**Tracked pool cleaning robot: product brief**

**Who it is for**
- Owners of private pools up to 12 × 6 m and 3 m deep, who want floor, walls and waterline scrubbed and vacuumed without their help.
- We are a pool equipment brand. A contract manufacturer builds it and our dealers sell and repair it.
- 40,000 robots a year.

**What it must do**
- Cover the whole pool at least twice in a cycle of 2.5 hours.
- Draw at least 15 m³/h and hold back particles of 60 µm and larger.
- Hold 0.5 kg of wet debris in each dirt container.
- Let the owner empty the dirt without tools and without turning the robot over.

**Size and handling**
- At most 520 × 520 mm in plan and 550 mm high, standing with its carrying grip raised, as it is packed.
- At most 12 kg without cable.
- The grip takes 200 N, as the robot is lifted out still full of water.

**What it connects to**
- Our poolside supply: 29 V DC, 180 W, limited to 6.2 A.
- Our floating cable: 18 m, 12 mm jacket, three cores, 0.48 Ω out and back.

**Environment and safety**
- Chlorinated or salt water up to 35 °C, and storage in the sun.
- All electrics IP68 at 3 m depth.
- A 5.6 mm child's finger probe must not reach the pump's moving parts.

**Service**
- Dealers change scrubbing surfaces and other wearing parts with common hand tools, without opening the sealed electrics.

**Cost**
- Factory cost of at most €290, without supply and cable.

## Design

## What the pool asks of the machine

Floor and walls of the largest pool come to 72 + 36 × 3 = 180 m². Two passes in 150 minutes need 2.4 m²/min. Rollers that scrub about 0.3 m in width at 10.9 m/min give 3.3 m²/min, so I aim at that speed.

Three load cases matter: 200 N on the grip in air, 0.03 MPa of water pressure at 3 m, and the grip of the tracks on a wall, where weight no longer helps.

## Three motors in a row, a filter at each end

Each track gets its own motor, so the robot steers by driving them apart. The pump needs a third. All three share one sealed box in the middle. The gearmotors are 78 mm long and lie across the robot, with the 63 mm pump motor upright between them. Together they fill 219 of the 224 mm between the gearmotors' faces.

Dirt goes into two cartridges, one before and one behind the box. A single cartridge of twice the width at one end would hold as much, but would push pump and outlet about 70 mm off centre, and the jet would then load the tracks unevenly. A bag in the floor loses because the owner would have to turn the robot over. The two 120 × 21 mm inlets are staggered, and together span 224 mm.

The body floods. Apart from the floats in the handle, only the box stays dry, so the chassis and covers need not bear the pressure of the depth.

## Tracks without a tensioner

Each track runs round two end wheels 368 mm apart, under two guide wheels and over a pulley. It has 86 inner teeth at 12.1 mm; the pulley's 15 teeth at 60 rpm give 15 × 12.1 × 60 = 10.9 m/min.

A sprung tensioner would add pivots that silt wears. Instead the hard TPU belt is made 9 mm short. Its pull is 9/1,039 × 100 MPa × 55 mm² = 48 N. At rated torque the pulley pulls 3 N m / 0.029 m = 104 N, so the slack side can go loose. The clear cover therefore runs about 1.5 mm above the lugs at the pulley, half the height of a tooth, and the track cannot jump.

## Scrubbing without a fourth motor

An underside brush should sweep faster than the robot travels. A motor of its own would need another pair of shaft seals and a driver, and the box has no room left in that row. The cost limit settles it: the pulley turns a compound gear, which turns the brush. The ratio is 15/22 × 45/13 = 2.36, so the brush makes 142 rpm and its tips move at 2.5 times the travel speed.

I estimate 0.3 N m at each brush half, or 0.71 N m at the pulley. Pushing with the full 15 N that presses the robot on the floor adds 7.5 × 0.029 = 0.22 N m a side. That makes 0.93 N m before losses, against 3 N m rated.

A soft acetal bore would not last on the motor's shaft. At 3 N m its two flats press with 3,000 / (2 × 11 × 2.65² / 3) = 58 MPa. A sintered steel hexagon adapter takes that and passes the torque to the acetal pulley.

## Much water at little pressure

I estimate 5.7 kPa of loss at 17 m³/h. At 2,800 rpm that gives a specific speed of 2,800 × √0.0047 / 0.58^0.75 ≈ 290, which is axial pump territory; a centrifugal wheel would be wide and inefficient here. The impeller is 68 mm across in a 70 mm throat.

The outlet points up, so its jet presses the robot down. Its slots leave about 2,190 mm², so water leaves at 2.2 m/s and pushes with 4.7 kg/s × 2.2 = 10 N. The floats leave an estimated 5 N of weight under water. On a wall, 10 N of jet must hold 5 N of weight, which needs a friction coefficient of 0.5.

The outlet slots are 5.3 mm wide. Under the impeller, 30 vanes carry the throat. Eighteen would carry it too, but with gaps of about 9 mm, through which a child's finger reaches the impeller when a lid is open. Thirty leave 5 mm at most. They still give the water about 3,700 mm², and cost about 0.2 kPa more than eighteen. Laps of 0.2 to 0.35 mm behind the seams, and a baffle behind each side panel, make the pump draw most of its water through the filters.

## Dirt out through the top

A lid at each end hinges at its lower edge and has a finger catch at the top. The cartridge lifts out by two tabs, and its floor drops open as a door. Each holds about 1.7 litres. A rubber flap over the inlet keeps dirt in when the pump stops. The filter panels lie against the inside of the frame, so the flow presses them on their seats.

## A handle that also floats

Two sealed floats sit in the handle, high above the body, and keep the robot upright. The handle stands 14.6° askew, to shift the robot sideways along the waterline; sprung latches let the owner slide it to the other diagonal.

At 200 N each pivot carries 100 N. The slot's far edge is 10 mm from the root of the pivot's 9 mm hexagon, so the bending stress is 1,000 / 75 = 13 MPa, against about 65 MPa at acetal's yield. The hexagon's root is still drawn sharp, which multiplies the stress there: it needs a radius, and the peak has to be worked out before release.

## Dry box, warm motors, one cable

The box is PBT with 30% glass, 2.8 mm thick. Its tallest wall, beside the pump motor, spans 120 mm; at 3 m, 0.03 × 120² / (2 × 2.8²) ≈ 28 MPa, before counting its ribs. The gasket is squeezed from 2.6 to 2 mm. Each shaft leaves through a brass carrier with two greased 5 bar seals. Brass also carries heat out: 22 W from the pump at an estimated 0.6 K/W is 13 K above the water.

The cable loses 6.2 × 0.48 = 3 V, so 26 V arrive. At their ratings the motors take (2 × 1.2 + 4.2) A × 24 V = 158 W, or 6.1 A at 26 V. The controller slows the pump if the sum reaches the supply's limit. The cable has a swivel in line, a bend protector and a clamp in front of its plug. Leads inside are looped, so that they plug in with the cover 100 mm from the box.

## Making 40,000 a year

At this volume steel moulds pay, so nearly everything is injection moulded, with 0.6° of draft as the rule.

- ASA for the covers in the sun; ABS for the chassis, which they mostly shade.
- Acetal for gears, pulleys, guide wheels and catches; HDPE for the bushings that wear.
- Polycarbonate for the clear covers and brush holder; PP for the cartridges' frames and doors and for the roller tubes, whose ends are the toothed end wheels.
- TPE at 60 Shore A for the fins.
- Brass carriers are forged, then turned and drilled, because the seals need a true bore and the O-ring a true hub.
- Gasket and drain valves are compression moulded; flaps are die cut.

Motors, seals, plastic ball races, plugs and 316 stainless screws are bought.

## Assembly and repair

The motor unit is closed and pressure tested first, then screwed into the chassis. Brushes, cartridges, gears, baffles, lids and rollers follow, then side panels, wheels, tracks and side plates. Handle, cable and spine come last.

Four screws and four snap hooks hold a side plate; with it and the clear cover off, the track can be levered off. The roller mats are slit and buttoned, so they come off with the roller in place. Four more screws free the underside brush.

## Check against the brief

The model doesn't yet have the changes that are due before release: its laps, gaps and air holes still let particles past the filters, the handle pivots' hexagons still have sharp roots, and the carriers, their nuts, the latch springs and the door pins are still of metals that salt water attacks.

- **Two passes in 2.5 hours:** met on paper, 180 / 3.3 = 55 minutes a pass. Route and climbing are to be tested.
- **15 m³/h:** to be tested; estimate 17. **60 µm:** the medium is rated at 50 µm, but water that leaks in through the laps passes unfiltered: missed for that share, which is to be tested. Before release the laps, the gaps round the cartridges' doors and the pulley hubs, and the air holes, which leak too, have to hold such particles back and still let the air out; the lids may then shut harder and the hubs drag a little.
- **0.5 kg of debris per container:** met by volume, about 1.7 litres each, for debris that packs to at least 0.5 / 1.7 = 0.3 kg a litre; the door's latch under a full load is to be tested.
- **Emptying:** met, by hand from above.
- **Plan and height:** met, 458 × 460 × 495 mm with the handle upright, against 520 × 520 × 550 mm. Folded, the handle overhangs one end and the length grows to about 545 mm.
- **12 kg:** met by the mass budget of 10.5 kg; to be weighed.
- **200 N lift:** pivots 13 MPa before the notch at their root, so not shown yet; the handle, the side panels and their screws are to be tested.
- **Supply and cable:** met on paper. The motors alone take 6.1 of 6.2 A at their ratings, so the controller has to slow the pump where electronics and losses need more than the rest; to be tested.
- **IP68 at 3 m, salt, chlorine and sun:** to be tested. Warm salt water draws the zinc from the CW617N brass of the carriers and their nuts, and pits the 304 and 301 stainless of latch springs and door pins. The brass has to become a dezincification-resistant grade, and springs and pins a more resistant steel, first.
- **Finger probe:** met against 5.6 mm, through the outlet with 5.3 mm slots, and with a lid open by the vanes under the impeller, whose gaps are 5 mm at most.
- **Service:** met for roller mats, roller bushings, tracks and underside brush. Missed for the shaft seals, since drawing them opens the dry box. Dealers therefore have to exchange the motor unit whole, closed and pressure tested; what that adds to a repair has to be worked out. Whether such an exchange will do is a question to you that is still open; if not, the seals need a seat that can be changed with the box shut.
- **€290:** not costed; parts, moulds and assembly have to be priced before release. Gearing the brush from the pulley and moulding most pieces serve it.

Weak spots: wall grip depends on the jet, which fades as filters clog, while the debris adds weight. The least flow that still holds a loaded robot has to be measured, and the floats enlarged if clogging reaches it within a cycle. The fins need about 4 N to fold, against 5 N of weight with the pump off. A strip about 18 mm wide in the middle is left to the next pass, which the controller therefore runs half a scrubbing width to one side.

design.py (build123d, millimetres) builds the pieces and their assembly, and ends with product, the parts list, where each made piece names the folder of its shop programs. Its other words: bodies: what moves as one, the first standing still; joins: how the copies of a body hold; joints: a tree, each at 0 in the pose drawn; after: joints that move first; holds_by: the pair that keeps a setting, or hand, or load; flexible: thin and springy; stops: copies that meet at the end of a range; couples: gears, screws, belts and cables; rolls: how it runs on the floor; springs: their two ends; cables: drawn only; order: each copy with the way it comes from, and how far; show: about six seconds of the product at work; comes_out: pulls right out; along: threaded on before the wire is fixed; limbs: a latch, tab or flap that bends as part of its piece; yearly: how many are made in a year; spec: the ratings, loads, sizes and flows of such a product; drives: what moves each axis; tools: tool points with their payload. Part 1 of 4:

FILE: design.py
"""Tracked pool cleaning robot: two track drives, an underside brush, an axial pump and two filter cartridges in a flooded body."""
import functools
import math

from build123d import *


# ---- Mouldings in general
WALL = 2.5
DRAFT = 0.6  # degrees, on every face along a pull
LEAN = math.tan(math.radians(DRAFT))
SHUT_OFF = 3  # degrees, where one half of a mould shuts on the other
CORNER, ROOT = 1.2, 0.6  # radii of inside corners: between walls, and at the roots of ribs, spigots and journals
SEAM = 0.7  # gap between neighbouring covers
LAP, SKIRT_LAP = 0.2, 0.35  # gaps at the laps behind the seams, which keep the pump from drawing past the filters; wider under the lids' skirts, 326 apart
PILOT, CLEAR, BOSS = 3.1, 4.3, 8.6  # for the 3.9 thread-forming screws
SMALL_PILOT, SMALL_CLEAR, SMALL_BOSS = 2.3, 3.2, 6.6  # for the 2.9 ones
WELL = 9.6  # bore of a screw well at its mouth
CUT = Mode.SUBTRACT

# ---- Axes. x is the way of travel; heights are from the tracks' underside; "out" is the distance from the middle plane toward either side
ROLLER_X, ROLLER_Z = 184, 41
GUIDE_X, GUIDE_Z, GUIDE_R = 72.5, 129, 29.5
PULLEY_Z = 148
MODULE, PULLEY_TEETH, GEAR_TEETH = 3.25, 15, 22  # the pulley's teeth drive both the track and the brush gear
FINE_MODULE, FINE_TEETH, PINION_TEETH, PINION_SHIFT = 2, 45, 13, 0.25  # the brush sweeps at 2.5 times the track's speed
GEAR_Z = PULLEY_Z - MODULE * (PULLEY_TEETH + GEAR_TEETH) / 2
BRUSH_Z = GEAR_Z - FINE_MODULE * (FINE_TEETH + PINION_TEETH) / 2
HANDLE_Z, HANDLE_SKEW = 223, 14.6
HINGE_X, HINGE_Z, HINGE_Y, HINGE_PIN, HINGE_GAP_Y = 149, 97, 130, 5.4, 122.3

# ---- Track and wheels
TRACK_IN, TRACK_W, BAND = 169, 22, 2.5
STRETCH = 0.8  # the track is drawn this far into its wheels: it is made 9 short, of a hard TPU (50 Shore D, E = 100 MPa), and pulls 48 N
LUG_H, LUG_ROOT, LUG_TIP = 7, 7.5, 5
COG_H, COG_ROOT, COG_TIP = 3, 6, 3.6
COGS, WHEEL_TEETH = 86, 17
PULLEY_R = MODULE * (PULLEY_TEETH / 2 + 1)
WHEEL_R = ROLLER_Z - LUG_H - BAND
FLANGE_R, FLANGE_IN, FLANGE_OUT, BEAD = 35, 168.5, 191.5, 0.35
TUBE_R, TUBE_START, DRUM_BORE, JOURNAL, STUB = 24.5, 8, 25.7, 14, 12
END_FLOAT, FLOOD_HOLES = 1, 6  # each way, of a roller half; holes in both its ends let the air out and the water in
BUSHING_D, BUSHING_IN, BUSHING_L, BUSHING_FLANGE = 18, 193.4, 13.5, 1.4  # round each outer journal
FIN_R, FIN_ROWS, FLAPS, BLADES, FIN_ROOT, FIN_TIP = 45, 12, 5, 10, 1.6, 1
# The fins are soft (60 Shore A, E = 3.5 MPa). The rows under rollers and brush fold at 4 N in all, and in water the robot bears down with 5 N, or 15 N with its jet: the tracks carry the rest.
LIFT = FIN_R - ROLLER_Z  # the fins are drawn straight, so the robot stands this high
SLEEVE_IN, SLEEVE_L, SLIT_Y, STUD_D = TUBE_START + 1, 149, 1.7, 4.2
STUDS = [(SLIT_Y + y, SLEEVE_IN + 14 + 42 * k) for y in (-4.2, 4.2) for k in range(4)]  # button both edges of a roller's mat to its tube
GUIDE_IN, GUIDE_W, GUIDE_RACE_IN, GUIDE_RACE = 168, 28, 174, (20, 42, 12)  # a race's bore, outside and width
PULLEY_IN, PULLEY_W, PULLEY_RACE_IN, PULLEY_RACE = 168, 30, 190, (20, 32, 7)
GEAR_IN, FINE_W, GEAR_W = 148, 11.5, 42
POST_D, POST_END = 16.6, 190.5  # the brush gear's post
HEX, ADAPTER_IN, ADAPTER_L, HUB_D = 14, 130.5, 11, 22.4  # the pulley's hub reaches in through the chassis wall to the motor's shaft
SHAFT_D, SHAFT_FLAT = 8, 3
BRUSH_R, BRUSH_ROWS, BRUSH_FLAPS, CORE_D, BRUSH_IN, BRUSH_L = 31, 8, 12, 20, 7, 119
BUSH_D, BUSH_IN, BUSH_EAR = 39, 130, 142.7

# ---- Chassis
FLOOR_Z, FLOOR_T, RIM_Z = 14, 3, 80
RAIL_CORNER, WALL_LEAN = 0.9, 0.8  # where rail and pillars meet the side wall, the radii are small and the wall leans in, so that no lump forms
TUB_X, TUB_OUT, TUB_IN = 136, 146, 142
GUARD_Y, GUARD_T, SILL_T = 162.6, 2.3, 2
LEDGE_X, LEDGE_SCREW_X, GUARD_SCREW_Y, SUPPORT_Z = 150, 143, 60, 66
TROUGH_X, TROUGH_Z, CRADLE_Y = 41.5, 62.3, 4
RAIL_Z, ARM_OUT, ARM_TOP = 18, 195, 68
INLET_X, INLET_Y, INLET_L, INLET_W, INLET_TOP = 88, 52, 120, 21, 42
DRAIN_Y, DRAIN_D = -82, 66
COLUMN_X, COLUMN_Y, COLUMN_FOOT = 34.5, 134.5, 46
SIDE_WALL = [(TUB_X, RIM_Z - 6), (TUB_X - 1, 104, 10), (99, 162, 15), (58, 172, 12), (50, 202, 6)]
PANEL_SCREWS = [(s * x, z) for s in (1, -1) for x, z in ((89, 145), (99, 83))]
PEG_X, PEG_Z = 23.5, 196
FOAM_X, FOAM_Z, FOAM_SIZE = 79, 46.5, 51

# ---- Side plate, clear cover and side panel
PLATE_RIM, PLATE_FACE, EAR_FACE = 197, 213, 206.5
PLATE = [(222.5, 11.5, 29), (222.5, 70.5, 30), (43, 99, 33), (39, 179, 38)]  # its noses lie behind the track's lugs, which meet a wall first
EAR = [(34, 80), (88, 80), (89.5, 160, 16), (34, 125)]
PLATE_SCREW_X, PLATE_SCREW_Z, LOW_SEAT, DEEP_SEAT = 144, 49, 205.6, 163
SNAP_XS, SNAP_W, SNAP_ROOT, SNAP_BARB = (-117.5, -39, 39, 117.5), 13, 206.6, 190.7
COVER_FACE, COVER_FOOT, COVER_BLEND, LOBE_R, SIDE_LOBE_R = 201, 99, 10, 42, 35.5
SHOE_GAP = 1.5  # between the lugs and the cover over the pulley: half a cog's height, so the track can't jump a tooth
PANEL_FACE, PANEL_BACK, PANEL_SEAT, PANEL_FOOT, PANEL_SHOULDER = 166, 148, 158, 74, 238
SEAM_LINE = [(143.5, 118, 6), (124, 146, 60), (100, 179, 22), (64, 180, 9), (63, 256, 14)]
PANEL_EDGE = 0.3  # chamfer at the foot of the panel's rim
PANEL_TOE, PANEL_TOP = [(145, 84), (133.8, 89.5, 12)], [(26, 256, 2), (22, 262, 3)]
SPINE_X, SPINE_Y, KEEPER_Y = 46, 136, 34
BAFFLE_FOOT, DISH_FLOOR, PIVOT_HOLE = 93, 144, 22
PIVOT_X = -(DISH_FLOOR - 1) * math.tan(math.radians(HANDLE_SKEW))  # where the handle's axis passes the baffle
SLOT_X, LATCH_OUT, LATCH_T, LATCH_TRAVEL = 55, 157, 3, 8.5
KEY_X, KEY_Z, KEY_TOP = 19, 245, 259
LATCH_SCREW_X, LATCH_SCREW_Z, SPRING_Z, SPRING_L, SPRING_D, SPRING_WIRE = 11, 194, 172, 26, 8, 0.7

# ---- Dome, lids and spine
CREST = [(0, 277.5), (47, 276.5), (80, 273.5), (105, 266), (127, 251), (154, 221), (181, 184), (199, 155), (219, 120)]
CROWN, CREASE_Y, BAND_Y, BAND_DEPTH = 9.5, 132, 48, 8
FACET = [(137, 3, 13), (150, 15, 48), (160, 42, 76)]  # y, and its drop under the crease on top and on the slope
SKIRT_Y, SKIRT_Z, SKIRT_DRAFT = 166.2, 85, 0.9
MOUTH_X, MOUTH_Z, MOUTH_ANGLE = 152, 86, 44
LID_KNEE = 24  # how far up the mouth the skirt turns into the facet
LIP, LIP_LINE = 2, [(127, 108), (233, 168)]
LID_OPEN = 32.5  # the lid then lies past its balance on the roller guard, and the cartridge passes it
GRILLE_FOOT, GRILLE_Y, GRILLE_ROWS, GRILLE_PITCH = 16, 162, 3, 21
GRILLE_SCREW_YS, GRILLE_SCREW_DEPTH, GRILLE_SCREW_S, RUNNER_Y = (-102, -66, 66, 102), 18, 62, 159
BUTTON_Y, BUTTON_ENDS = 26, [(82.5, 265.5), (55.5, 268)]
CATCH_Y, KEEPER_Z, CATCH_SCREW_Y, CATCH_SCREW_DEPTH, CATCH_SCREW_S = 20, 261, 14, 150, 76
OUTLET_R, OUTLET_SLOT, OUTLET_WEB = 33, 5.3, 1.6  # the slots don't pass a small child's finger of 5.6
THROAT_R, THROAT_Z = 35, 230
CABLE_Y, CABLE_D, CORE_CABLE_D, SPINE_SCREW_Y = 66, 12, 7, -62
PLUG_D, CABLE_HOLE, CABLE_BITE = 24, 25, 0.8  # the plug passes through the spine; the clamp bites the jacket
SWIVEL_D, SWIVEL_L, SWIVEL_GLAND, SWIVEL_RISE = 34, 120, 9, 40
RELIEF_Z, RELIEF_BEND_R, RELIEF_BEND, RELIEF_AIM = 278.5, 45, 64, 230

# ---- Handle; its own x is across the arms, and "out" runs along its axis
ARM_W, ARM_SEAM, ARM_INNER, ARM_FACE, ARM_LOW_FACE, ARM_STEP_Z = 38, 204.5, 189, 219.5, 212.5, 299
ARM_FOOT, ARM_SCREW_Z, ARM_SEAT, PIVOT_SEAT, PIVOT_END, PIVOT_D = 203.5, 394.5, 196, 191, 175.5, 14
PIVOT_HEX = 9  # the pivot's spigot is keyed in the arm, so that its screw can be driven
HOUSING = [(0, 401.5), (16, 402, 4), (80, 465, 22), (61, 488.5, 2.5), (54, 481.5)]
HOUSING_END, GRIP_Z, GRIP_W, GRIP_H, GRIP_R = 69, 423, 34, 36, 15.5
DIMPLE_PITCH, DIMPLE_ANGLE = 5, 14
DISH = [(71, GRIP_Z), (81.5, 458, 40), (82.5, 510)]
FLOAT = [(16, 418, 8), (70, 469, 11), (21, 492, 5), (12, 481, 8)]
FLOAT_IN, FLOAT_JOINT, FLOAT_END, FLOAT_CROWN = 86, 198, 222.5, 520
FLOAT_WEB_X, FLOAT_TONGUE = 38, 2.5  # the sealed floats trim the robot to weigh 0.5 kg under water; two webs prop their walls against its pressure

# ---- Motor unit
BOX_X, BOX_Y, BOX_Z, BOX_TOP, HUMP_Y, HUMP_TOP, BOX_WALL = 38, 121.6, 80, 186, 42, 204, 2.8
BOX_FLANGE_X, BOX_FLANGE_Y, BOX_FLANGE_T, BOX_FLOOR = 50, 139, 4, 66
BOX_SCREWS = [(x, y) for x in (-45.5, 45.5) for y in (-110, -66, -22, 22, 66, 110)] + [(0, y) for y in (-129, 129)]
COLUMNS = [(x, y) for x in (-COLUMN_X, COLUMN_X) for y in (-COLUMN_Y, COLUMN_Y)]
CARRIER_W, CARRIER_T, CARRIER_D, CARRIER_H, CARRIER_WALL, CARRIER_PITCH = 48, 5, 32, 16.5, 4.5, 1.5  # flange, threaded hub, and the box's wall between flange and nut
CARRIER_THREAD_END = CARRIER_T + CARRIER_WALL - 0.2  # the hub is plain under its O-ring
SEAL_D, SEAL_W, SEAL_SEAT, PILOT_D = 22, 6, 3, 18
GLAND_D, GLAND_W, SINK_D = 35.1, 2.7, 9.2  # squeezes the hub's O-ring by 22%; the motor screws' countersinks
SEAT_OUT = BOX_Y - 0.1  # the pads for the carriers' nuts on the box's ends
MOTOR_FACE, PUMP_FACE = (face - CARRIER_WALL - CARRIER_T for face in (SEAT_OUT, HUMP_TOP))
MOTOR_PCD, MOTOR_L, MOTOR_SHAFT_L, PUMP_L, PUMP_SHAFT_L = 44, 78, 29.5, 90, 61
IMPELLER_Z, IMPELLER_H, IMPELLER_R, VANES = 236, 22, 34, 30  # the gaps between the vanes, 5 at most, don't pass a small child's finger either
IMPELLER_HUB_R, IMPELLER_BOSS_R, IMPELLER_WALL = 13.5, 6.8, 2.2  # the hub is as wide as the outlet's closed centre
BLADE_SWEEP, BLADE_T, BLADE_EDGE = 90, 2.2, 1.1  # degrees from nose to tail; thickness in the middle and at both edges
NOSE_PITCH, TAIL_HUB_PITCH, TAIL_TIP_PITCH = 36, 80, 48  # the blades' rise in one turn, for 17 m3/h at the motor's rated speed and torque
SOCKET_Y, SOCKET_Z, CLAMP_Y, CLAMP_Z, CLAMP_T, CLAMP_SCREW_X, SPINE_SEAT = -92, 199, 106, 200, 3.2, 13, 204
SACHET, SACHET_Y = (54, 24), 101
BOARD_L, BOARD_W, BOARD_T, BOARD_Z = 170, 62, 1.6, 79
SUPPLY_PLUG, PUMP_PLUG, PHASE_PLUGS, HALL_PLUGS = (8, -77), (-18, 16), [(-12, -44), (-12, 44)], [(12, -44), (12, 44)]
SUPPLY_PITCH = 5  # JST NV; the motors' plugs are VH, 3.96, so no lead goes on another's pins
BOARD_HOLES = [(x, y) for x in (-26, 26) for y in (-80, 0, 80)]

# ---- Filter cartridges
FILTER_Z, FILTER_TOP, FILTER_L, FILTER_W, FILTER_TOP_W = 34, 232, 264, 64, 26
TAB_Y, TAB_TOP = 76, 263.4
WINDOW_L, WINDOW_H, PLEATS, PLEAT_DEPTH, RIB_H = 234, 166, 36, 6, 10
PLEAT_TOP, PANEL_RIM = PLEAT_DEPTH - 2 * WALL, 4  # from the carrier's outer face
PANEL_RELIEF = 0.7
DOOR_Y, DOOR_Z, DOOR_OPEN, DOOR_PIN, DOOR_PIN_L, KNUCKLE_X = -FILTER_L / 2 - 4.3, 44, 90, 3, 24, 7  # the floor's hinge
SKIRT_TOP, HOOK_Z, HOOK_X, HOOK_PULL = 40, 66, 12, 4.5  # its skirt, and its latch, which lets go at this angle
COLLAR_TOP, FLAP_T, FLAP_HOLE, FLAP_SCREW_X, FLAP_SCREW_YS = 48, 1.5, 5, 18.5, (-45, 0, 45)
STRIP_Z, STRIP_T = COLLAR_TOP + 1.25, 2.2  # the strip squeezes the flap by 17%

SIDES = [Plane.XZ, Plane((0, 0, 0), (-1, 0, 0), (0, 1, 0))]  # near and far: x along, y up, z out
ENDS = [Plane.XY, Plane((0, 0, 0), (-1, 0, 0), (0, 0, 1))]  # front and rear
MOUTH_WAY = Vector(math.cos(math.radians(MOUTH_ANGLE)), 0, math.sin(math.radians(MOUTH_ANGLE)))
MOUTH = Plane((MOUTH_X, 0, MOUTH_Z), (0, -1, 0), (-MOUTH_WAY.Z, 0, MOUTH_WAY.X))  # x across, y up the lid's mouth, z into the lid
LID_PULL = Plane(MOUTH.origin, (0, 1, 0), MOUTH_WAY)  # x across, y into the lid, z along the lid's pull
_, HINGE_S, GRILLE_DEPTH = MOUTH.to_local_coords(Vector(HINGE_X, 0, HINGE_Z))


# ================================================================ Sketches and features that many pieces use

def outline(points, grow=0.0, z=0.0):
    """A sketch through corners (x, y) or (x, y, radius), grown all round, at height z."""
    spots = [Vector(p[0], p[1], z) for p in points]
    hand = math.copysign(1, sum(a.cross(b).Z for a, b in zip(spots, spots[1:] + spots[:1])))
    turns = []
    for k, spot in enumerate(spots):
        a, b = (spot - spots[k - 1]).normalized(), (spots[(k + 1) % len(spots)] - spot).normalized()
        spot = spot + Vector(a.Y + b.Y, -a.X - b.X) * (hand * grow / (1 + a.dot(b)))
        angle = math.atan2(a.cross(b).Z, a.dot(b))
        radius = max(points[k][2] + grow * hand * math.copysign(1, angle), 0.3) if len(points[k]) > 2 else 0
        leg, sag = radius * math.tan(abs(angle) / 2), radius * (1 / math.cos(angle / 2) - 1)
        turns.append([spot - a * leg, spot + (b - a).normalized() * sag, spot + b * leg] if radius else [spot])
    edges = []
    for this, following in zip(turns, turns[1:] + turns[:1]):
        edges += [Edge.make_three_point_arc(*this)] if len(this) > 1 else []
        edges.append(Edge.make_line(this[-1], following[0]))
    return Face(Wire(edges))


def both(half):
    """The corners of a symmetric outline from those of its right half."""
    return half + [(-p[0], *p[1:]) for p in half[::-1] if p[0]]


def rect(x0, x1, y0, y1, radius=0):
    return [(x, y, radius) if radius else (x, y) for x, y in ((x0, y0), (x1, y0), (x1, y1), (x0, y1))]


def centred(width, height, radius=0, x=0, y=0):
    return rect(x - width / 2, x + width / 2, y - height / 2, y + height / 2, radius)


def ring_of(count, radius, start=0):
    return [(radius * math.cos(a), radius * math.sin(a)) for a in (math.radians(start + 360 * k / count) for k in range(count))]


def hexagon(flats, radius=0):
    """The corners of a hexagon, by its size across flats."""
    return [(*corner, radius) if radius else corner for corner in ring_of(6, flats / math.sqrt(3))]


def profile(points):
    """A sketch of (radius, z) corners, to be revolved about Z."""
    return Plane.XZ * outline(points)


def tangents(circles, grow=0.0):
    """A band round circles (x, y, radius), anticlockwise; it passes a negative radius on the other side. For each circle: centre, radius, and the angles at which the band arrives and leaves."""
    ways = []
    for (x, y, r), (u, v, s) in zip(circles, circles[1:] + circles[:1]):
        ways.append(math.atan2(v - y, u - x) - math.acos((r - s) / math.hypot(u - x, v - y)))
    arcs = []
    for k, (x, y, r) in enumerate(circles):
        sweep = (ways[k] - ways[k - 1]) % math.tau - (math.tau if r < 0 else 0)
        arcs.append((Vector(x, y), r + grow, ways[k - 1], ways[k - 1] + sweep))
    return arcs


def wrapped(circles, grow=0.0, z=0.0):
    """The sketch inside such a band."""
    turns = [[c + Vector(r * math.cos(t), r * math.sin(t), z) for t in (a, (a + b) / 2, b)] for c, r, a, b in tangents(circles, grow)]
    return Face(Wire([e for this, following in zip(turns, turns[1:] + turns[:1]) for e in (Edge.make_three_point_arc(*this), Edge.make_line(this[-1], following[0]))]))


def teeth(module, count, grow=0.0, z=0.0, shift=0.0):
    """A spur gear's sketch, 20 degrees, with a tooth on +x and 0.1 module of backlash. Coarse teeth have rounded roots."""
    pitch = module * count / 2
    base, tip, root = pitch * math.cos(math.radians(20)), pitch + module * (1 + shift) + grow, pitch - module * (1.25 - shift) + grow
    involute = lambda r: math.sqrt((r / base) ** 2 - 1) - math.acos(base / r)
    half = lambda r: (math.pi / 2 - 0.05 + 2 * shift * math.tan(math.radians(20))) / count + involute(pitch) - involute(max(r, base)) + grow / min(r, base)
    start, edges, blend = max(base, root), [], 0.3 * module * (module == MODULE)
    foot, run_out = math.sqrt(root * (root + 2 * blend)), math.degrees(math.asin(blend / (root + blend)))
    for k in range(count):
        spot = lambda r, side, step=0: Vector(r, 0, z).rotate(Axis.Z, math.degrees((k + step) * math.tau / count + side * half(r)))
        floor = lambda side, step=0: spot(root, side, step).rotate(Axis.Z, side * run_out)
        for side in (-1, 1):
            edges.append(Edge.make_three_point_arc(*(spot(r, side) for r in (start, (start + tip) / 2, tip))))
            edges += [Edge.make_line(spot(foot, side), spot(start, side))] if root < base else []
            edges += [Edge.make_tangent_arc(spot(foot, side), spot(foot, side) - spot(start, side), floor(side))] if blend else []
        edges += [Edge.make_three_point_arc(spot(tip, -1), spot(tip, 0), spot(tip, 1)), Edge.make_three_point_arc(floor(1), spot(root, 0, 0.5), floor(-1, 1))]
    return Face(Wire(edges))


def flatted(diameter, flat, z=0.0):
    """A round sketch with a flat toward +x."""
    with BuildSketch(Plane.XY.offset(z)) as sketch:
        Circle(diameter / 2)
        with Locations((flat + diameter / 2, 0)):
            Rectangle(diameter, diameter, mode=CUT)
    return sketch.sketch.face()


def ruled(sketches):
    """A ruled loft through sketches, whose flat sides are true planes."""
    faces = Solid.make_loft([sketch.outer_wire() for sketch in sketches], ruled=True).faces()
    return Solid(Shell([Face(face.outer_wire()) if face.is_planar else face for face in faces])).fix()


def drafted(points, start, end, grow=0.0, draft=DRAFT):
    """A drafted extrusion: full size at start, and shrinking toward end."""
    loss = abs(end - start) * math.tan(math.radians(draft))
    return ruled([outline(points, grow, start), outline(points, grow - loss, end)])


def blended(sketch_at, levels):
    """A ruled loft through levels (z, grow) or (z, grow, blend radius); sketch_at(grow, z) gives each section."""
    solid = ruled([sketch_at(level[1], level[0]) for level in levels])
    for z, _, *radius in levels:
        if radius:
            solid = solid.fillet(radius[0], [e for e in solid.edges() if all(abs(e.position_at(t).Z - z) < 1e-4 for t in (0, 0.5, 1))])
    return solid


def inside_corners(solid, where=lambda spot: True):
    """The edges of a solid that are sharp inside corners, and whose middles pass the test."""
    normals, corners = {}, []
    for face in solid.faces():
        for edge in (edge for edge in face.edges() if edge.length > 1e-3 and where(edge.position_at(0.5))):
            normal = face.normal_at(edge.position_at(0.5))
            if normals.setdefault(edge, normal).cross(normal).dot(edge.tangent_at(0.5)) > 0.5:
                corners.append(edge)
    return corners


def feature(solids, on=Plane.XY, mode=Mode.ADD):
    """Adds or cuts solids in the piece being built, on one plane or on several."""
    add([plane.location * solid for plane in (on if isinstance(on, list) else [on]) for solid in solids], mode=mode)


def pad(points, start, end, at=((0, 0),), on=Plane.XY, mode=Mode.ADD, grow=0.0, draft=DRAFT):
    """Feature: a drafted extrusion of an outline, at each spot (x, y) or (x, y, turn)."""
    solid = drafted(points, start, end, grow, draft)
    feature([Location((*spot[:2], 0), spot[2] if len(spot) > 2 else 0) * solid for spot in at], on, mode)


def rod(diameter, start, end, draft=DRAFT):
    far = diameter / 2 - abs(end - start) * math.tan(math.radians(draft))
    return Solid.revolve(profile([(0, start), (diameter / 2, start), (far, end), (0, end)]), 360, Axis.Z)


def boss(diameter, start, end, at=((0, 0),), on=Plane.XY, mode=Mode.ADD, draft=DRAFT):
    """Feature: a round boss or pocket, of that diameter at start and shrinking toward end."""
    solid = rod(diameter, start, end, draft)
    feature([Pos(*spot) * solid for spot in at], on, mode)


def hole(diameter, start, end, at=((0, 0),), on=Plane.XY, lead=0.0):
    """Feature: a straight pin hole, with a lead-in at its start."""
    r, way = diameter / 2, math.copysign(1, end - start)
    mouth = [(r + lead, start), (r, start + way * lead)] if lead else [(r, start)]
    solid = Solid.revolve(profile([(0, start), *mouth, (r, end), (0, end)]), 360, Axis.Z)
    feature([Pos(*spot) * solid for spot in at], on, CUT)


def pair(x, y):
    return [(x, y), (-x, y)]


def facing(x, y):
    """Spots for a feature that is symmetric about its own x axis, and for its mirror image."""
    return [(x, y, 0), (-x, y, 180)]


def screw_wells(at, face, seat, on=Plane.XY):
    """Feature: sunken screw seats, from a cover's face down to the boss that they bear on."""
    boss(WELL + 4.4, face - 1, seat, at, on)
    boss(WELL, face + 1, seat + WALL, at, on, CUT)
    hole(CLEAR, seat - 1, seat + WALL + 1, at, on)


def taper(radius, length):
    """What draft leaves of a radius after that length."""
    return radius - length * LEAN


# ================================================================ The dome, and what is cut from it

def ease(x, start, end):
    t = min(max((x - start) / (end - start), 0), 1)
    return t * t * (3 - 2 * t)


def dome_section(x, top, slope, grow):
    """The dome across x: the sunken middle band, the crown, the crease, the facet and the skirt."""
    band = BAND_DEPTH * ease(abs(x), 28, 52) * (1 - ease(abs(x), 75, 200))
    band_y, crease, steep = BAND_Y - 10 * ease(abs(x), 80, 200), top - CROWN, min(abs(slope) / 1.3, 1)
    skirt = lambda z: (SKIRT_Y - (z - SKIRT_Z) * math.tan(math.radians(SKIRT_DRAFT)), z)
    crown = lambda y: (y, top - CROWN * (y / CREASE_Y) ** 2.4)
    half = [(y, crown(y)[1] - band) for y in (0, band_y - 16, band_y - 7, band_y - 4)]
    half += [crown(y) for y in (band_y + 4, band_y + 7, band_y + 16, 98, CREASE_Y - 12, CREASE_Y - 4, CREASE_Y)]
    half += [(y, crease - low - (high - low) * steep) for y, low, high in FACET]
    half += [skirt(crease - drop - 17 * steep) for drop in (72, 88, 104)] + [skirt(-40)]
    poles, moved = [Vector(y, z) for y, z in both(half)], []
    poles = poles[len(half):] + poles[:len(half)]
    for k, pole in enumerate(poles):
        way = ((poles[min(k + 1, len(poles) - 1)] - pole).normalized() if k < len(poles) - 1 else Vector()) + ((pole - poles[k - 1]).normalized() if k else Vector())
        normal = Vector(-way.Y, way.X).normalized()
        spot = pole + normal * (grow * math.hypot(1, normal.Y * slope))
        moved.append(Vector(x, spot.X, spot.Y if 0 < k < len(poles) - 1 else pole.Y))
    spans = len(poles) - 3
    curve = Edge.make_bspline(moved, [0] * 3 + list(range(spans + 1)) + [spans] * 3, 3)
    return Wire([curve, Edge.make_line(moved[-1], moved[0])])


@functools.cache
def dome(grow=0.0, middle=False):
    """The body's skin as one solid, grown or shrunk by a wall: the front lid's stretch, or the stretch round the spine."""
    crest = Edge.make_spline([Vector(*p) for p in CREST], tangents=[Vector(1, 0), Vector(*CREST[-1]) - Vector(*CREST[-2])])
    steps, sections = 36, []
    for k in range(-7, 8) if middle else range(3, steps + 1):
        spot, way = crest.position_at(abs(k) / steps), crest.tangent_at(abs(k) / steps)
        sections.append(dome_section(math.copysign(spot.X, k), spot.Y, way.Y / way.X, grow))
    return Solid.make_loft(sections)


def across(points, reach=230, grow=0.0):
    """A side-view outline, carried straight across the robot."""
    return Plane.XZ * drafted(points, -reach, reach, grow, 0)


def lid_reach():
    """Seen from the side: all that lies beyond the seam and above the mouth. The tip is round about the hinge; from there to the knee, the skirt's edge leans for the mould's shut-off."""
    far, knee = MOUTH.from_local_coords((0, 170, -1.3)), MOUTH.from_local_coords((0, LID_KNEE, 0.35))
    tip = knee - MOUTH_WAY.rotate(Axis.Y, SHUT_OFF) * 53
    return across([(tip.X, tip.Z, 9.2), *SEAM_LINE, (SPINE_X, SEAM_LINE[-1][1], 2.9), (SPINE_X, 330), (far.X, 330), (far.X, far.Z), (knee.X, knee.Z)], grow=-SEAM)


def above_lip():
    """What the lid lacks of its lip's thickness: all above the lip, down to the slanting shoulder."""
    start, end = (Vector(x, 0, z) for x, z in LIP_LINE)
    level = Plane(start, end - start, (end - start).cross(Vector(0, 1, 0)))
    sections = []
    for height, grow in ((-1, LIP + 1.5), (5, -WALL / 2)):
        cut = dome(grow) & (level * outline(rect(-25, 160, -200, 200), z=height))
        skin = Wire([edge for edge in cut.edges() if edge.geom_type != GeomType.LINE and edge.length > 400])
        spots = sorted(([skin.position_at(k / 120) for k in range(121)][::way] for way in (1, -1)), key=lambda row: row[0].Y)[0]
        sections.append(Wire([Edge.make_spline(spots), Edge.make_line(spots[-1], spots[0])]))
    return across([*LIP_LINE, (290, 200), (290, 340), (40, 340), (40, LIP_LINE[0][1])], 240) - dome() - Solid.make_loft(sections, ruled=True)


def catch_window(grow=0.0):
    """Cut along the lid's pull."""
    near, far = (LID_PULL.to_local_coords(Vector(x, 0, z)).Y for x, z in BUTTON_ENDS)
    return LID_PULL * drafted(rect(-BUTTON_Y, BUTTON_Y, near, far, 6), 40, 90, grow, 0)


def lid_tongues():
    """Beside the keeper, they slope in under the spine's edge."""
    under = dome(-WALL - LAP) & (Plane.YZ.offset(SPINE_X) * outline(rect(KEEPER_Y + 1, SPINE_Y - 2, 240, 280)))
    strip = (under - Pos(0, 0, -2.6) * under - Plane.YZ.offset(SPINE_X) * outline(rect(0, 140, 230, 250))).face()
    high, low = (Solid.extrude(Pos(MOUTH_WAY * 5.5) * strip, MOUTH_WAY.rotate(Axis.Y, draft) * -9) for draft in (1, -1))
    tongue = (high & low) & dome(-WALL / 2)
    return [tongue, tongue.mirror(Plane.XZ)]


def lid_room():
    """The lid's inside, less the bosses for its grille and its catch."""
    grille = [(y, GRILLE_SCREW_DEPTH) for y in GRILLE_SCREW_YS]
    with BuildPart() as room:
        add(dome(-WALL))
        for side in (1, -1):  # runners carry the grille's hinged foot
            pad(rect(side * RUNNER_Y, side * 170, GRILLE_DEPTH - 4.9, GRILLE_DEPTH - 2.3), HINGE_S + 1, 36, on=LID_PULL, mode=CUT, draft=-DRAFT)
        boss(BOSS - 0.6, GRILLE_SCREW_S, 100, grille, LID_PULL, CUT, -DRAFT)
        boss(SMALL_BOSS, CATCH_SCREW_S, 100, pair(CATCH_SCREW_Y, CATCH_SCREW_DEPTH), LID_PULL, CUT, -DRAFT)
        boss(PILOT, GRILLE_SCREW_S - 1, GRILLE_SCREW_S + 12.5, grille, LID_PULL, draft=0)
        boss(SMALL_PILOT, CATCH_SCREW_S - 1, CATCH_SCREW_S + 9, pair(CATCH_SCREW_Y, CATCH_SCREW_DEPTH), LID_PULL, draft=0)
    return room.part


def make_lid():
    with BuildPart() as lid:
        add(lid_reach())
        add(dome(LIP), mode=Mode.INTERSECT)
        add(above_lip(), mode=CUT)  # leaves the raised lip round the mouth
        add(lid_room(), mode=CUT)
        add(catch_window(), mode=CUT)
        add(lid_tongues())
    return lid.part


def grille_cells():
    """Three staggered rows of scale-shaped cells, which arch a little; the outer ones run into the grille's sides."""
    edge = lambda share: min(GRILLE_Y + 0.5 - 34 * share ** 1.38, RUNNER_Y - 1.6)  # a wall stays beside the lid's runner
    height = lambda y, share: GRILLE_FOOT + 1.5 + share * (56.7 - 4.5 * (y / CREASE_Y) ** 2)
    for row in range(GRILLE_ROWS):
        low, high = row / GRILLE_ROWS, (row + 1) / GRILLE_ROWS
        walls = [GRILLE_PITCH * (k + row % 2 / 2) for k in range(-8, 8)]
        walls = [(-edge(low), -edge(high)), *((y, y) for y in walls if abs(y) < edge(high) - 9), (edge(low), edge(high))]
        for (a, b), (c, d) in zip(walls, walls[1:]):
            yield [(a + 1.6, height(a, low), 6 if a == b else 3), (c - 1.6, height(c, low), 6 if c == d else 3), (d, height(d, high), 2.5), (b, height(b, high), 2.5)]


def make_grille():
    """Built in the plane of the lid's mouth. It carries the lid's hinge pins."""
    lug_y = HINGE_Y + 2.4
    with BuildPart() as grille:
        pad(rect(-GRILLE_Y, GRILLE_Y, GRILLE_FOOT, 90), GRILLE_DEPTH, 1.2)
        add(MOUTH.location.inverse() * dome(-WALL - LAP), mode=Mode.INTERSECT)  # its rim follows the inside of the lid
        add([drafted(cell, 1, GRILLE_DEPTH - 1.8, -0.8, 1) for cell in grille_cells()], mode=CUT)
        boss(3.2, 1, GRILLE_DEPTH - 1.8, [(top[0], foot[1] + 2.2) for foot, _, _, top in grille_cells() if foot[2] > 3], mode=CUT, draft=1)  # small gaps between the cells' round feet
        pad(rect(1 - GRILLE_Y, GRILLE_Y - 1, HINGE_S, GRILLE_FOOT + 0.5), GRILLE_DEPTH, GRILLE_DEPTH - 1.8, draft=0)  # apron down to the hinge line
        fillet(inside_corners(grille.part), 0.9)
        boss(4.4, 0.6 - RUNNER_Y, RUNNER_Y - 0.6, [(HINGE_S, GRILLE_DEPTH)], Plane.YZ, draft=0)  # its round edge turns close to the sill
        pad(rect(HINGE_GAP_Y, lug_y + 1, HINGE_S - 3, HINGE_S + 5.9), GRILLE_DEPTH + 3, GRILLE_DEPTH - 3, [(0, 0), (-HINGE_GAP_Y - lug_y - 1, 0)], mode=CUT, draft=0)  # room to slide the hinge blocks on
        for side in (1, -1):  # hinge lugs and pins
            with BuildSketch(Plane.YZ.offset(side * lug_y)):
                with Locations((HINGE_S, GRILLE_DEPTH)):
                    Circle(5.4)
                add(outline([(HINGE_S, GRILLE_DEPTH - 5.4), (GRILLE_FOOT + 0.5, GRILLE_DEPTH - 5.4), (GRILLE_FOOT + 0.5, GRILLE_DEPTH - 0.5), (GRILLE_FOOT + 16, GRILLE_DEPTH - 0.5), (HINGE_S, GRILLE_DEPTH + 5.4)]))
            extrude(amount=side * 3.5)
            pad(rect(side * (RUNNER_Y - 0.6), side * (RUNNER_Y + 5), GRILLE_FOOT - 1, 36), GRILLE_DEPTH - 1.8, 0, mode=CUT, draft=-DRAFT)  # rides on the lid's runner
            boss(HINGE_PIN, side * lug_y, side * (lug_y - 5.5), [(HINGE_S, GRILLE_DEPTH)], Plane.YZ, draft=0)
        ears = [(-y, GRILLE_SCREW_S - 1.45) for y in GRILLE_SCREW_YS]
        pad(centred(13, 3), GRILLE_DEPTH, GRILLE_SCREW_DEPTH + 5, ears)  # slotted ears for the lid's screws
        pad(centred(CLEAR + 0.2, 4), GRILLE_SCREW_DEPTH + 6, GRILLE_SCREW_DEPTH - CLEAR / 2, ears, mode=CUT)
    return grille.part


def catch_line():
    """The middle line of the catch's leaf, from its root under the lid's bosses to its barb."""
    root = [LID_PULL.from_local_coords((0, CATCH_SCREW_DEPTH + step, CATCH_SCREW_S - 1.1)) for step in (-6, 9)]
    return [(p.X, p.Z) for p in root] + [(84.5, 260.5), (66, 263.1), (50, 264.2), (49.6, KEEPER_Z - 1.5), (38.6, KEEPER_Z - 1.5)]


def make_lid_catch():
    """A leaf spring with a dished button, whose flange shuts the lid's window from below; its barb hooks behind the spine's edge."""
    spots = [Vector(*p) for p in catch_line()]
    ways = [(b - a).normalized() for a, b in zip(spots, spots[1:])]
    sides = [Vector(a.Y + b.Y, -a.X - b.X) * (1.1 / (1 + a.dot(b))) for a, b in zip(ways[:1] + ways, ways + ways[-1:])]
    upper, lower = [tuple(p + s)[:2] for p, s in zip(spots, sides)], [tuple(p - s)[:2] for p, s in zip(spots, sides)]
    face, (tip, level) = SPINE_X - WALL - 0.4, catch_line()[-1]
    barb = [(face, level + 1.1), (face, KEEPER_Z + 1.9), (face - 0.8, KEEPER_Z + 1.9), (tip, level - 1.9), (tip, level - 3.1), (tip + 1.6, level - 3.1), (face, level - 1.1)]  # its nose dives under the keeper as the lid comes down
    with BuildPart() as catch:
        pad(upper[:-1] + barb + lower[-2::-1], 0, CATCH_Y, on=[Plane.XZ], draft=0.5)
        flange = [*((x, z + 0.3) for x, z in lower[2:4]), (48.6, lower[4][1] + 0.3), (48.6, 270), (lower[2][0], 270)]
        add(Plane.XZ * drafted(flange, 0, BUTTON_Y + 3) & dome(-WALL - LAP))
        mirror(about=Plane.XZ)
        add((catch_window(-0.7) - catch_window(-3)) & dome(0.3) & across([*catch_line()[2:4], (45, 264.5), (45, 275), (90, 275)]))  # the button's rim
        hole(SMALL_CLEAR, CATCH_SCREW_S + 1, CATCH_SCREW_S - 4, pair(CATCH_SCREW_Y, CATCH_SCREW_DEPTH), LID_PULL)
    return catch.part


def make_hinge_block():
    foot = RIM_Z + GUARD_T
    with BuildPart() as block:
        with BuildSketch(Plane.XZ):
            add(wrapped([(HINGE_X, HINGE_Z, 5.6), (LEDGE_SCREW_X, foot + 9, 3), (LEDGE_SCREW_X + 0.5, foot + 3, 3)]))
            with Locations((HINGE_X, HINGE_Z)):
                Circle(HINGE_PIN / 2 + 0.15, mode=CUT)
        extrude(amount=2, both=True)
        boss(SMALL_BOSS, foot, foot + 10, [(LEDGE_SCREW_X, 0)], draft=0)
        hole(SMALL_PILOT, foot, foot + 9, [(LEDGE_SCREW_X, 0)], lead=0.4)
    return block.part


def make_spine():
    top = CREST[0][1]
    with BuildPart() as spine:
        with BuildPart(mode=Mode.PRIVATE) as room:
            add(dome(-WALL, True))
            pad(rect(SPINE_X - WALL, SPINE_X - 0.4, -KEEPER_Y, KEEPER_Y), KEEPER_Z, 285, facing(0, 0), mode=CUT, draft=-DRAFT)  # keepers for the catches
            boss(2 * THROAT_R + 5, THROAT_Z, 285, mode=CUT, draft=-DRAFT)  # the pump's throat
            boss(WELL + 3.6, SPINE_SEAT, 285, [(0, SPINE_SCREW_Y)], mode=CUT, draft=-DRAFT)
            boss(CABLE_HOLE + 10, top - 4.3, 285, [(0, CABLE_Y)], mode=CUT)
        pad(centred(2 * SPINE_X, 2 * SPINE_Y), SPINE_SEAT - 5, 290, draft=0)
        add(dome(0, True), mode=Mode.INTERSECT)
        revolve(profile([(0, top - 7), (THROAT_R + 3.4, top - 7), (THROAT_R + 2.6, top + 1.2, 1.5), (0, top + 1.2)]), Axis.Z)  # the outlet's rim
        boss(33, top - 6, RELIEF_Z - 2.5, [(0, CABLE_Y)])
        boss(33, RELIEF_Z + 2, RELIEF_Z - 2.5, [(0, CABLE_Y)], mode=CUT)
        add(room.part, mode=CUT)
        fillet(inside_corners(spine.part, lambda spot: spot.Z < top - 1 and abs(math.hypot(spot.X, spot.Y) - THROAT_R - 3) < 0.3), CORNER)
        fillet(inside_corners(spine.part, lambda spot: abs(spot.Y - SPINE_SCREW_Y) < 9), CORNER)
        fillet(inside_corners(spine.part, lambda spot: SPINE_X - 4 < abs(spot.X) < SPINE_X - 2 and abs(spot.Y) < 5), CORNER)
        boss(2 * THROAT_R + 0.4, THROAT_Z, top - 2.5, mode=CUT)
        pad(centred(2.5, 8, y=-THROAT_R), THROAT_Z, top - 3.2, mode=CUT)  # lets the air under the dome out through the outlet
        with BuildSketch(Plane.XY.offset(top - 3)):  # three rings of openings, with staggered spokes
            for k in range(3):
                radius = OUTLET_R - k * (OUTLET_SLOT + OUTLET_WEB)
                Circle(radius)
                Circle(radius - OUTLET_SLOT, mode=CUT)
                with PolarLocations(radius - OUTLET_SLOT / 2, 6, 30 * k):
                    Rectangle(OUTLET_SLOT + 1, OUTLET_WEB, mode=CUT)
        extrude(amount=6, mode=CUT)
        boss(WELL + 0.8, 280, SPINE_SEAT + WALL, [(0, SPINE_SCREW_Y)], mode=CUT)
        hole(CLEAR, SPINE_SEAT - 1, SPINE_SEAT + 4, [(0, SPINE_SCREW_Y)])
        hole(CABLE_HOLE, 270, 280, [(0, CABLE_Y)])
        hole(CABLE_HOLE + 5, 268, RELIEF_Z - 5.3, [(0, CABLE_Y)])
        for end in ENDS:  # the keepers' lead-ins, and snap hooks under the side panels' shoulders
            extrude(end * Plane.XZ * outline([(SPINE_X - 2.1, KEEPER_Z - 0.2), (SPINE_X, KEEPER_Z - 0.2), (SPINE_X, KEEPER_Z + 2)]), 35, both=True, mode=CUT)
            hook = [(SPINE_Y - 1.9, 264.5), (SPINE_Y - 1.7, 255), (SPINE_Y - 0.6, 255), (SPINE_Y + 1.1, 259.8), (SPINE_Y + 1.1, 260.7), (SPINE_Y, 260.7), (SPINE_Y, 264)]
            extrude(end * Plane.YZ * outline(hook), 7, both=True)
    return spine.part


def panel_outline():
    return both([(PANEL_TOE[0][0], PANEL_FOOT), *PANEL_TOE, *SEAM_LINE, *PANEL_TOP])


def panel_opening():
    """The panel's outline, carried on past its open foot."""
    return both([(PANEL_TOE[0][0], 60), *panel_outline()[1:len(panel_outline()) // 2]])


def panel_shoulder(inset=0.0):
    """The dome runs on from the spine down to the panel; with an inset, the room under it."""
    return SIDES[0].location.inverse() * dome(-inset, True) & drafted(rect(inset - SPINE_X, SPINE_X - inset, 250 - inset, 280), SPINE_Y + 0.1 - inset, 158 - inset)

def make_side_panel():
    latch_bosses = pair(LATCH_SCREW_X, LATCH_SCREW_Z)
    slot = centred(2 * SLOT_X, PIVOT_D + 0.6, 7.2, y=HANDLE_Z)
    with BuildPart() as panel:
        add(blended(functools.partial(outline, panel_outline()), [(SPINE_Y + 0.1, 0.25), (PANEL_FACE, 0.25 - (PANEL_FACE - SPINE_Y) * LEAN, 1.2)]))
        add(panel_shoulder())
        pad(rect(-160, 160, 60, PANEL_SHOULDER), PANEL_BACK, SPINE_Y, mode=CUT, draft=-SHUT_OFF)
        chamfer([edge for edge in panel.edges().filter_by_position(Axis.Z, PANEL_BACK - 0.01, PANEL_BACK + 0.01) if abs(edge.center().X) > 1], PANEL_EDGE)  # clears the root of the baffle's wall
        add([drafted(panel_opening(), SPINE_Y - 10, PANEL_FACE - WALL, 0.35 - WALL), panel_shoulder(WALL)], mode=CUT)
        fillet(inside_corners(panel.part, lambda spot: spot.Z > PANEL_FACE - WALL - 0.1 or spot.Y < 100), CORNER)
        pad(slot, PANEL_FACE - 1, LATCH_OUT + LATCH_T + 0.2, grow=2.2)  # the handle's slot, with its collar
        pad(slot, LATCH_OUT, PANEL_FACE + 1, mode=CUT, draft=-DRAFT)
        pad(slot, PANEL_FACE + 0.5, PANEL_FACE - 1, mode=CUT, grow=1.6, draft=45)
        pad(rect(-KEY_X - 0.4, KEY_X + 0.4, KEY_Z - LATCH_TRAVEL - 0.4, KEY_TOP + 0.4, 1.5), PANEL_FACE + 1, PANEL_FACE - 4, mode=CUT, draft=0)
        for hand in (1, -1):  # ribbed pockets beside the key
            field = [(hand * p[0], *p[1:]) for p in [(22, 232.7, 1), (60, 232.7, 1), (60, 253, 11), (22, 253, 1)]]
            pad(field, PANEL_FACE + 0.8, LATCH_OUT + LATCH_T + 0.2, grow=2, draft=0)
            pad(field, PANEL_FACE + 1, PANEL_FACE - 4, mode=CUT)
        pad(rect(-0.8, 0.8, 232, 253.5), PANEL_FACE - 4.5, PANEL_FACE - 0.8, [spot for x in (28.5, 35.5, 42.5, 49.5) for spot in pair(x, 0)])
        fillet(inside_corners(panel.part, lambda spot: abs(spot.Z - PANEL_FACE + 4) < 0.01 and abs(spot.X) > KEY_X + 2 and spot.Y > HANDLE_Z + 9 and abs(spot.X) < 60.1 and spot.Y < 253.1), ROOT)
        pad(centred(6, 5), PANEL_FACE + 1, PANEL_FACE - 4, pair(PEG_X, PEG_Z), mode=CUT, draft=0)
        hole(MODULE * (GEAR_TEETH + 2) + 2.5, PANEL_FACE + 1, PANEL_FACE - 4, [(0, GEAR_Z)])
        hole(26.4, PANEL_FACE + 1, PANEL_FACE - 4, pair(GUIDE_X, GUIDE_Z) + [(0, PULLEY_Z)])
        screw_wells(PANEL_SCREWS, PANEL_FACE, PANEL_SEAT)
        boss(9, PANEL_FACE - 1, LATCH_OUT + LATCH_T + 0.2, latch_bosses)  # the latch's guides and its spring's seat
        fillet(inside_corners(panel.part, lambda spot: abs(spot.Z - PANEL_FACE + WALL) < 0.01 and spot.Y < PEG_Z + 6 and abs(spot.X) < 120), ROOT)
        boss(SMALL_BOSS, PANEL_FACE - 1, LATCH_OUT - 0.3, latch_bosses)
        hole(SMALL_PILOT, LATCH_OUT - 0.3, PANEL_FACE - 2, latch_bosses, lead=0.3)
        pad(both([(6.4, SPRING_Z - 2.2), (6.4, SPRING_Z + 5), (4.3, SPRING_Z + 5), (4.3, SPRING_Z)]), PANEL_FACE - 1, LATCH_OUT - 3)
    return panel.part


def baffle_dish():
    return centred(2 * SLOT_X + 2, 28, 8, y=HANDLE_Z)


def lid_seat():
    """A wall on the baffle, just outside the side panel's rim, over which the lid's edge laps."""
    recess = blended(functools.partial(outline, panel_outline()), [(PANEL_BACK, 0.3, ROOT), (PANEL_FACE + 1, 0.5)])
    wall = drafted(panel_outline(), TUB_OUT, PANEL_FACE, 2.9) - [recess, drafted(panel_outline(), TUB_OUT - 1, PANEL_FACE, -2, 0)]
    return wall & drafted(rect(50, 160, RIM_Z + GUARD_T + SILL_T + 0.3, PANEL_SHOULDER - 0.3), TUB_OUT - 1, PANEL_FACE, draft=0) & (SIDES[0].location.inverse() * dome(-WALL - SKIRT_LAP))


def make_baffle():
    """Clamped between chassis and side panel, it shuts the wheels' room off, so that the pump draws through the filters."""
    edge, seat = SEAM_LINE[-1][0], lid_seat()
    foot = [(14, PULLEY_Z + 15), (48, PULLEY_Z - 15), (62, BAFFLE_FOOT), (TUB_X - 10, BAFFLE_FOOT), (TUB_X - 8, RIM_Z), (PANEL_TOE[0][0], RIM_Z)]
    with BuildPart() as baffle:
        pad(both([*foot, *PANEL_TOE, *SEAM_LINE[:-1], (edge, PANEL_SHOULDER - 0.3)]), TUB_OUT, PANEL_BACK, draft=0)
        pad(both([(edge, PANEL_SHOULDER - 10), SEAM_LINE[-1], *PANEL_TOP]), TUB_OUT, PANEL_BACK, grow=0.1 - WALL - LAP, draft=0)  # fills the top of the panel's room
        add([seat, seat.mirror(Plane.YZ)])
        pad(baffle_dish(), TUB_OUT, DISH_FLOOR - 2, grow=2)  # room for the head of the handle's pivot
        pad(baffle_dish(), PANEL_BACK + 1, DISH_FLOOR, mode=CUT)
        pad(rect(-1, 1, SPRING_Z + 0.4, SPRING_Z + SPRING_L - 2), PANEL_BACK, LATCH_OUT + (LATCH_T - SPRING_D) / 2 - 0.4)  # keeps the latch's spring in its seat
        fillet(inside_corners(baffle.part, lambda spot: abs(spot.X) < edge - 3 and spot.Y > SPRING_Z and not PANEL_BACK - 1.5 < spot.Z < PANEL_BACK - 0.5), 1)
        pad(centred(5.8, 4.4), TUB_OUT, PANEL_BACK, pair(PEG_X, PEG_Z), mode=CUT, draft=-DRAFT)
        for diameter, spots in ((26.4 + 2 * CORNER, pair(GUIDE_X, GUIDE_Z)), (BOSS + 0.6 + 2 * CORNER, PANEL_SCREWS[::2]), (PIVOT_HOLE, [(PIVOT_X, HANDLE_Z)])):
            hole(diameter, DISH_FLOOR - 3, PANEL_BACK + 1, spots)
    return baffle.part


def make_latch_spring():
    with BuildPart() as spring:
        Cylinder(SPRING_D / 2, SPRING_L, align=(Align.CENTER, Align.CENTER, Align.MIN))
        hole(SPRING_D - 2 * SPRING_WIRE, 0, SPRING_L)
    return spring.part


def make_handle_latch():
    """A comb that holds the handle's pivot in one of four seats; its key presses it down to let the pivot slide."""
    back, front = LATCH_OUT, LATCH_OUT + LATCH_T
    seat_x = (back + front) / 2 * math.tan(math.radians(HANDLE_SKEW))
    with BuildPart() as latch:
        with BuildSketch(Plane.XY.offset(back)):
            add(outline(both([(18, 187, 3), (18, 209, 2), (58, 209, 3), (58, 245, 4), (KEY_X - 0.5, 245), (KEY_X - 0.5, KEY_TOP - 0.3, 1)])))
            add(outline(rect(-53, 53, HANDLE_Z, HANDLE_Z + 16.5)), mode=CUT)
            with Locations(*[(seat_x * k / 3, HANDLE_Z + 0.7) for k in (-3, -1, 1, 3)]):
                Circle(7.9, mode=CUT)
            with Locations(*pair(LATCH_SCREW_X, LATCH_SCREW_Z + LATCH_TRAVEL / 2)):
                SlotCenterToCenter(LATCH_TRAVEL, SMALL_BOSS + 0.3, rotation=90, mode=CUT)
            add(outline(both([(4.4, 180), (4.4, SPRING_Z + SPRING_L), (2.7, SPRING_Z + SPRING_L), (2.2, SPRING_Z + SPRING_L - 7)])), mode=CUT)  # the spring's window and nib
        extrude(amount=LATCH_T)
        key = rect(-KEY_X, KEY_X, KEY_Z, KEY_TOP, 1.5)
        add(blended(functools.partial(outline, key), [(front, 0), (PANEL_FACE + 1, -0.1), (PANEL_FACE + 2.2, -1.1)]))
        pad(key, back - 1, PANEL_FACE, mode=CUT, grow=-2.2)
    return latch.part


# ================================================================ Side plate and clear covers

def plate_body(inset=0.0):
    """The side plate's crowned body and its two ears; with an inset, the room inside them."""
    rim = PLATE_RIM - bool(inset)
    crown = blended(functools.partial(outline, both(PLATE)), [(rim, -inset), (203 - 0.6 * inset, -0.4 - inset, 3.5 - inset), (PLATE_FACE - inset, -21 - 0.25 * inset, 14 - inset)])
    ear = blended(functools.partial(outline, EAR), [(rim, -inset), (204 - 0.7 * inset, -0.2 - inset), (EAR_FACE - inset, -3.5 - 0.3 * inset)])
    return crown + [ear, ear.mirror(Plane.YZ)]


def hook_slots():
    """The slots in the side plate's face that free the hooks' barbs. They narrow on the three sides where the mould shuts."""
    def slot(x, out):
        loss = (SNAP_ROOT - out) * math.tan(math.radians(SHUT_OFF))
        return outline(rect(x - SNAP_W / 2 + loss, x + SNAP_W / 2 - loss, RAIL_Z + 0.35 + loss, RAIL_Z + 3.2 - (SNAP_ROOT - out) * LEAN), z=out)
    return [ruled([slot(x, PLATE_FACE + 1), slot(x, SNAP_BARB)]) for x in SNAP_XS]


def make_side_plate():
    race_end = PULLEY_RACE_IN + PULLEY_RACE[2]
    hub = Pos(0, PULLEY_Z) * rod(23, PLATE_FACE - 2, race_end)  # centres the pulley's ball race
    with BuildPart() as plate:
        add(plate_body())
        cup = rod(BUSHING_D + 4.8, PLATE_FACE, ARM_OUT + 3.5) - rod(BUSHING_D + 0.15, ARM_OUT + 3, PLATE_FACE + 1)  # locks a roller's bushing in its hook
        ribs = [Location((0, PULLEY_Z, 0), turn) * drafted(centred(1.6, 80, 0.6), PLATE_FACE, PLATE_RIM - 2) for turn in (30, 90, 150)]  # carry the track's pull from the pulley's boss to the rim
        add(plate_body(WALL) - [*ribs, *(Pos(*spot) * cup for spot in pair(ROLLER_X, ROLLER_Z))], mode=CUT)
        add(hub)
        fillet(inside_corners(plate.part, lambda spot: spot.Z > PLATE_RIM + 0.1 and math.hypot(spot.X, spot.Y - PULLEY_Z) < 40.5), ROOT)
        pad(rect(-100, 100, COVER_FOOT - 4, 190), PLATE_RIM - 1, COVER_FACE + 0.2, mode=CUT, draft=0)  # lies on the clear cover
        pad(rect(-19.5, 19.5, 0, 18.5), PLATE_RIM - 1, PLATE_FACE, pair(ROLLER_X - 0.5, 0), mode=CUT, draft=0)  # the wheels' flanges show here
        screw_wells(pair(PLATE_SCREW_X, PLATE_SCREW_Z), PLATE_FACE, LOW_SEAT)
        screw_wells(pair(GUIDE_X, GUIDE_Z), EAR_FACE, DEEP_SEAT)
        for at, face in ((pair(PLATE_SCREW_X, PLATE_SCREW_Z), PLATE_FACE), (pair(GUIDE_X, GUIDE_Z), EAR_FACE)):
            boss(WELL + 3.6, face + 0.5, face - 1.4, at, mode=CUT, draft=45)
        for x, y in ((ROLLER_X, ROLLER_Z), (PLATE_SCREW_X, PLATE_SCREW_Z), (GUIDE_X, GUIDE_Z)):  # the roots of cups and wells
            fillet(inside_corners(plate.part, lambda spot: spot.Z > COVER_FACE and WELL / 2 + 1 < math.hypot(abs(spot.X) - x, spot.Y - y) < 13), CORNER)
        add(hub)  # it reaches on through the clear cover
        boss(PULLEY_RACE[0] - 0.1, race_end, race_end - 4, [(0, PULLEY_Z)], draft=0)
        boss(PULLEY_RACE[0] - 0.1, race_end - 4, PULLEY_RACE_IN + 1, [(0, PULLEY_Z)], draft=8)
        boss(17, PULLEY_RACE_IN, PLATE_FACE - WALL, [(0, PULLEY_Z)], mode=CUT)
        fillet(inside_corners(plate.part, lambda spot: math.hypot(spot.X, spot.Y - PULLEY_Z) < 9), CORNER)
        hook = [(RAIL_Z + 5.4, SNAP_ROOT), (RAIL_Z + 5, 187), (RAIL_Z + 3.6, 185.5), (RAIL_Z + 1.6, 189.5), (RAIL_Z + 1.6, SNAP_BARB), (RAIL_Z + 3, SNAP_BARB), (RAIL_Z + 2.9, SNAP_ROOT)]
        tapered = Plane.YZ * drafted(hook, -SNAP_W, SNAP_W, draft=0) & drafted(centred(SNAP_W, 20, y=RAIL_Z), SNAP_ROOT, 185, draft=SHUT_OFF)  # as its slot is
        feature([Pos(x, 0) * tapered for x in SNAP_XS])
        add(hook_slots(), mode=CUT)
    return plate.part


def cover_circles(lobe=LOBE_R):
    """The three lobes, and the valleys between them."""
    valley, span = 9, Vector(GUIDE_X, GUIDE_Z - PULLEY_Z)
    near, far = lobe + valley + 0.5, SIDE_LOBE_R + valley + 0.5
    turn = math.degrees(math.acos((near ** 2 + span.length ** 2 - far ** 2) / (2 * near * span.length)))
    spot = Vector(0, PULLEY_Z) + span.normalized().rotate(Axis.Z, turn) * near
    return both([(GUIDE_X + SIDE_LOBE_R - 14, 70, 14), (GUIDE_X, GUIDE_Z, SIDE_LOBE_R), (spot.X, spot.Y, -valley), (0, PULLEY_Z, lobe)])


def make_wheel_cover():
    sketch_at, root, wall = functools.partial(wrapped, cover_circles()), PANEL_FACE + 0.1, 2.3
    guides, shoe = pair(GUIDE_X, GUIDE_Z), PULLEY_R + BAND + LUG_H + SHOE_GAP
    with BuildPart() as cover:
        add(blended(sketch_at, [(root, 0), (COVER_FACE, -0.5, COVER_BLEND)]))
        extrude(sketch_at(2.5, root), 2)
        add(blended(functools.partial(wrapped, cover_circles(shoe + wall + 0.2)), [(root - 1, -wall), (COVER_FACE - wall, -wall - 0.5, COVER_BLEND - wall)]), mode=CUT)
        pad(rect(-130, 130, 40, COVER_FOOT), COVER_FACE + 1, root - 1, mode=CUT, draft=-DRAFT)
        toe = GUIDE_X + SIDE_LOBE_R
        for side in (1, -1):  # flared feet over the track
            pad([(side * x, y) for x, y in ((toe - 1.5, COVER_FOOT + 0.4), (toe + 7, COVER_FOOT - 1), (toe + 7, COVER_FOOT + 1.6), (toe - 1.5, COVER_FOOT + 4))], root, COVER_FACE - COVER_BLEND + 1)
        boss(26, COVER_FACE - 1, GUIDE_RACE_IN + GUIDE_RACE[2] + 0.1, guides)  # keep the guide wheels' races on their posts
        boss(GUIDE_RACE[0] + 0.6, GUIDE_RACE_IN, COVER_FACE - wall, guides, mode=CUT)
        fillet(inside_corners(cover.part, lambda spot: abs(spot.Z - COVER_FACE + wall) < 0.01), CORNER)
        hole(WELL + 5, COVER_FACE + 1, COVER_FACE - 4, guides)
        hole(23.6, COVER_FACE + 1, COVER_FACE - 4, [(0, PULLEY_Z)])
    return cover.part


GUARD = [(TUB_X + 1, RIM_Z), (154, RIM_Z), (168, 86.5), (204.5, 86.5, 3), (204.2, 98), (202.3, 98), (202, 88.8, 1), (167.5, 88.8), (153.5, RIM_Z + GUARD_T), (TUB_X + 1, RIM_Z + GUARD_T)]


def make_roller_guard():
    with BuildPart() as guard:
        extrude(Plane.XZ * outline(GUARD), GUARD_Y, both=True)
        pad(rect(130, 152, TUB_OUT, 170), 70, 90, [(0, 0), (0, -TUB_OUT - 170)], mode=CUT, draft=0)
        for side in (1, -1):  # cheeks
            plan = functools.partial(outline, centred(60, 2.4, x=ROLLER_X, y=side * (GUARD_Y - 1.1)))
            add(across([(166, 86.5), (175, 77), (195, 77), (203, 87.5), (203, 90), (190, 92.5, 30), (176, 90)]) & blended(plan, [(76, -0.2), (87.7, 0), (93, -0.1)]))
        hole(CLEAR, RIM_Z - 1, RIM_Z + 3, [(LEDGE_SCREW_X, y) for y in (-GUARD_SCREW_Y, GUARD_SCREW_Y)])
        hole(SMALL_CLEAR, RIM_Z - 1, RIM_Z + 3, [(LEDGE_SCREW_X, y) for y in (-HINGE_Y, HINGE_Y)])
    return guard.part
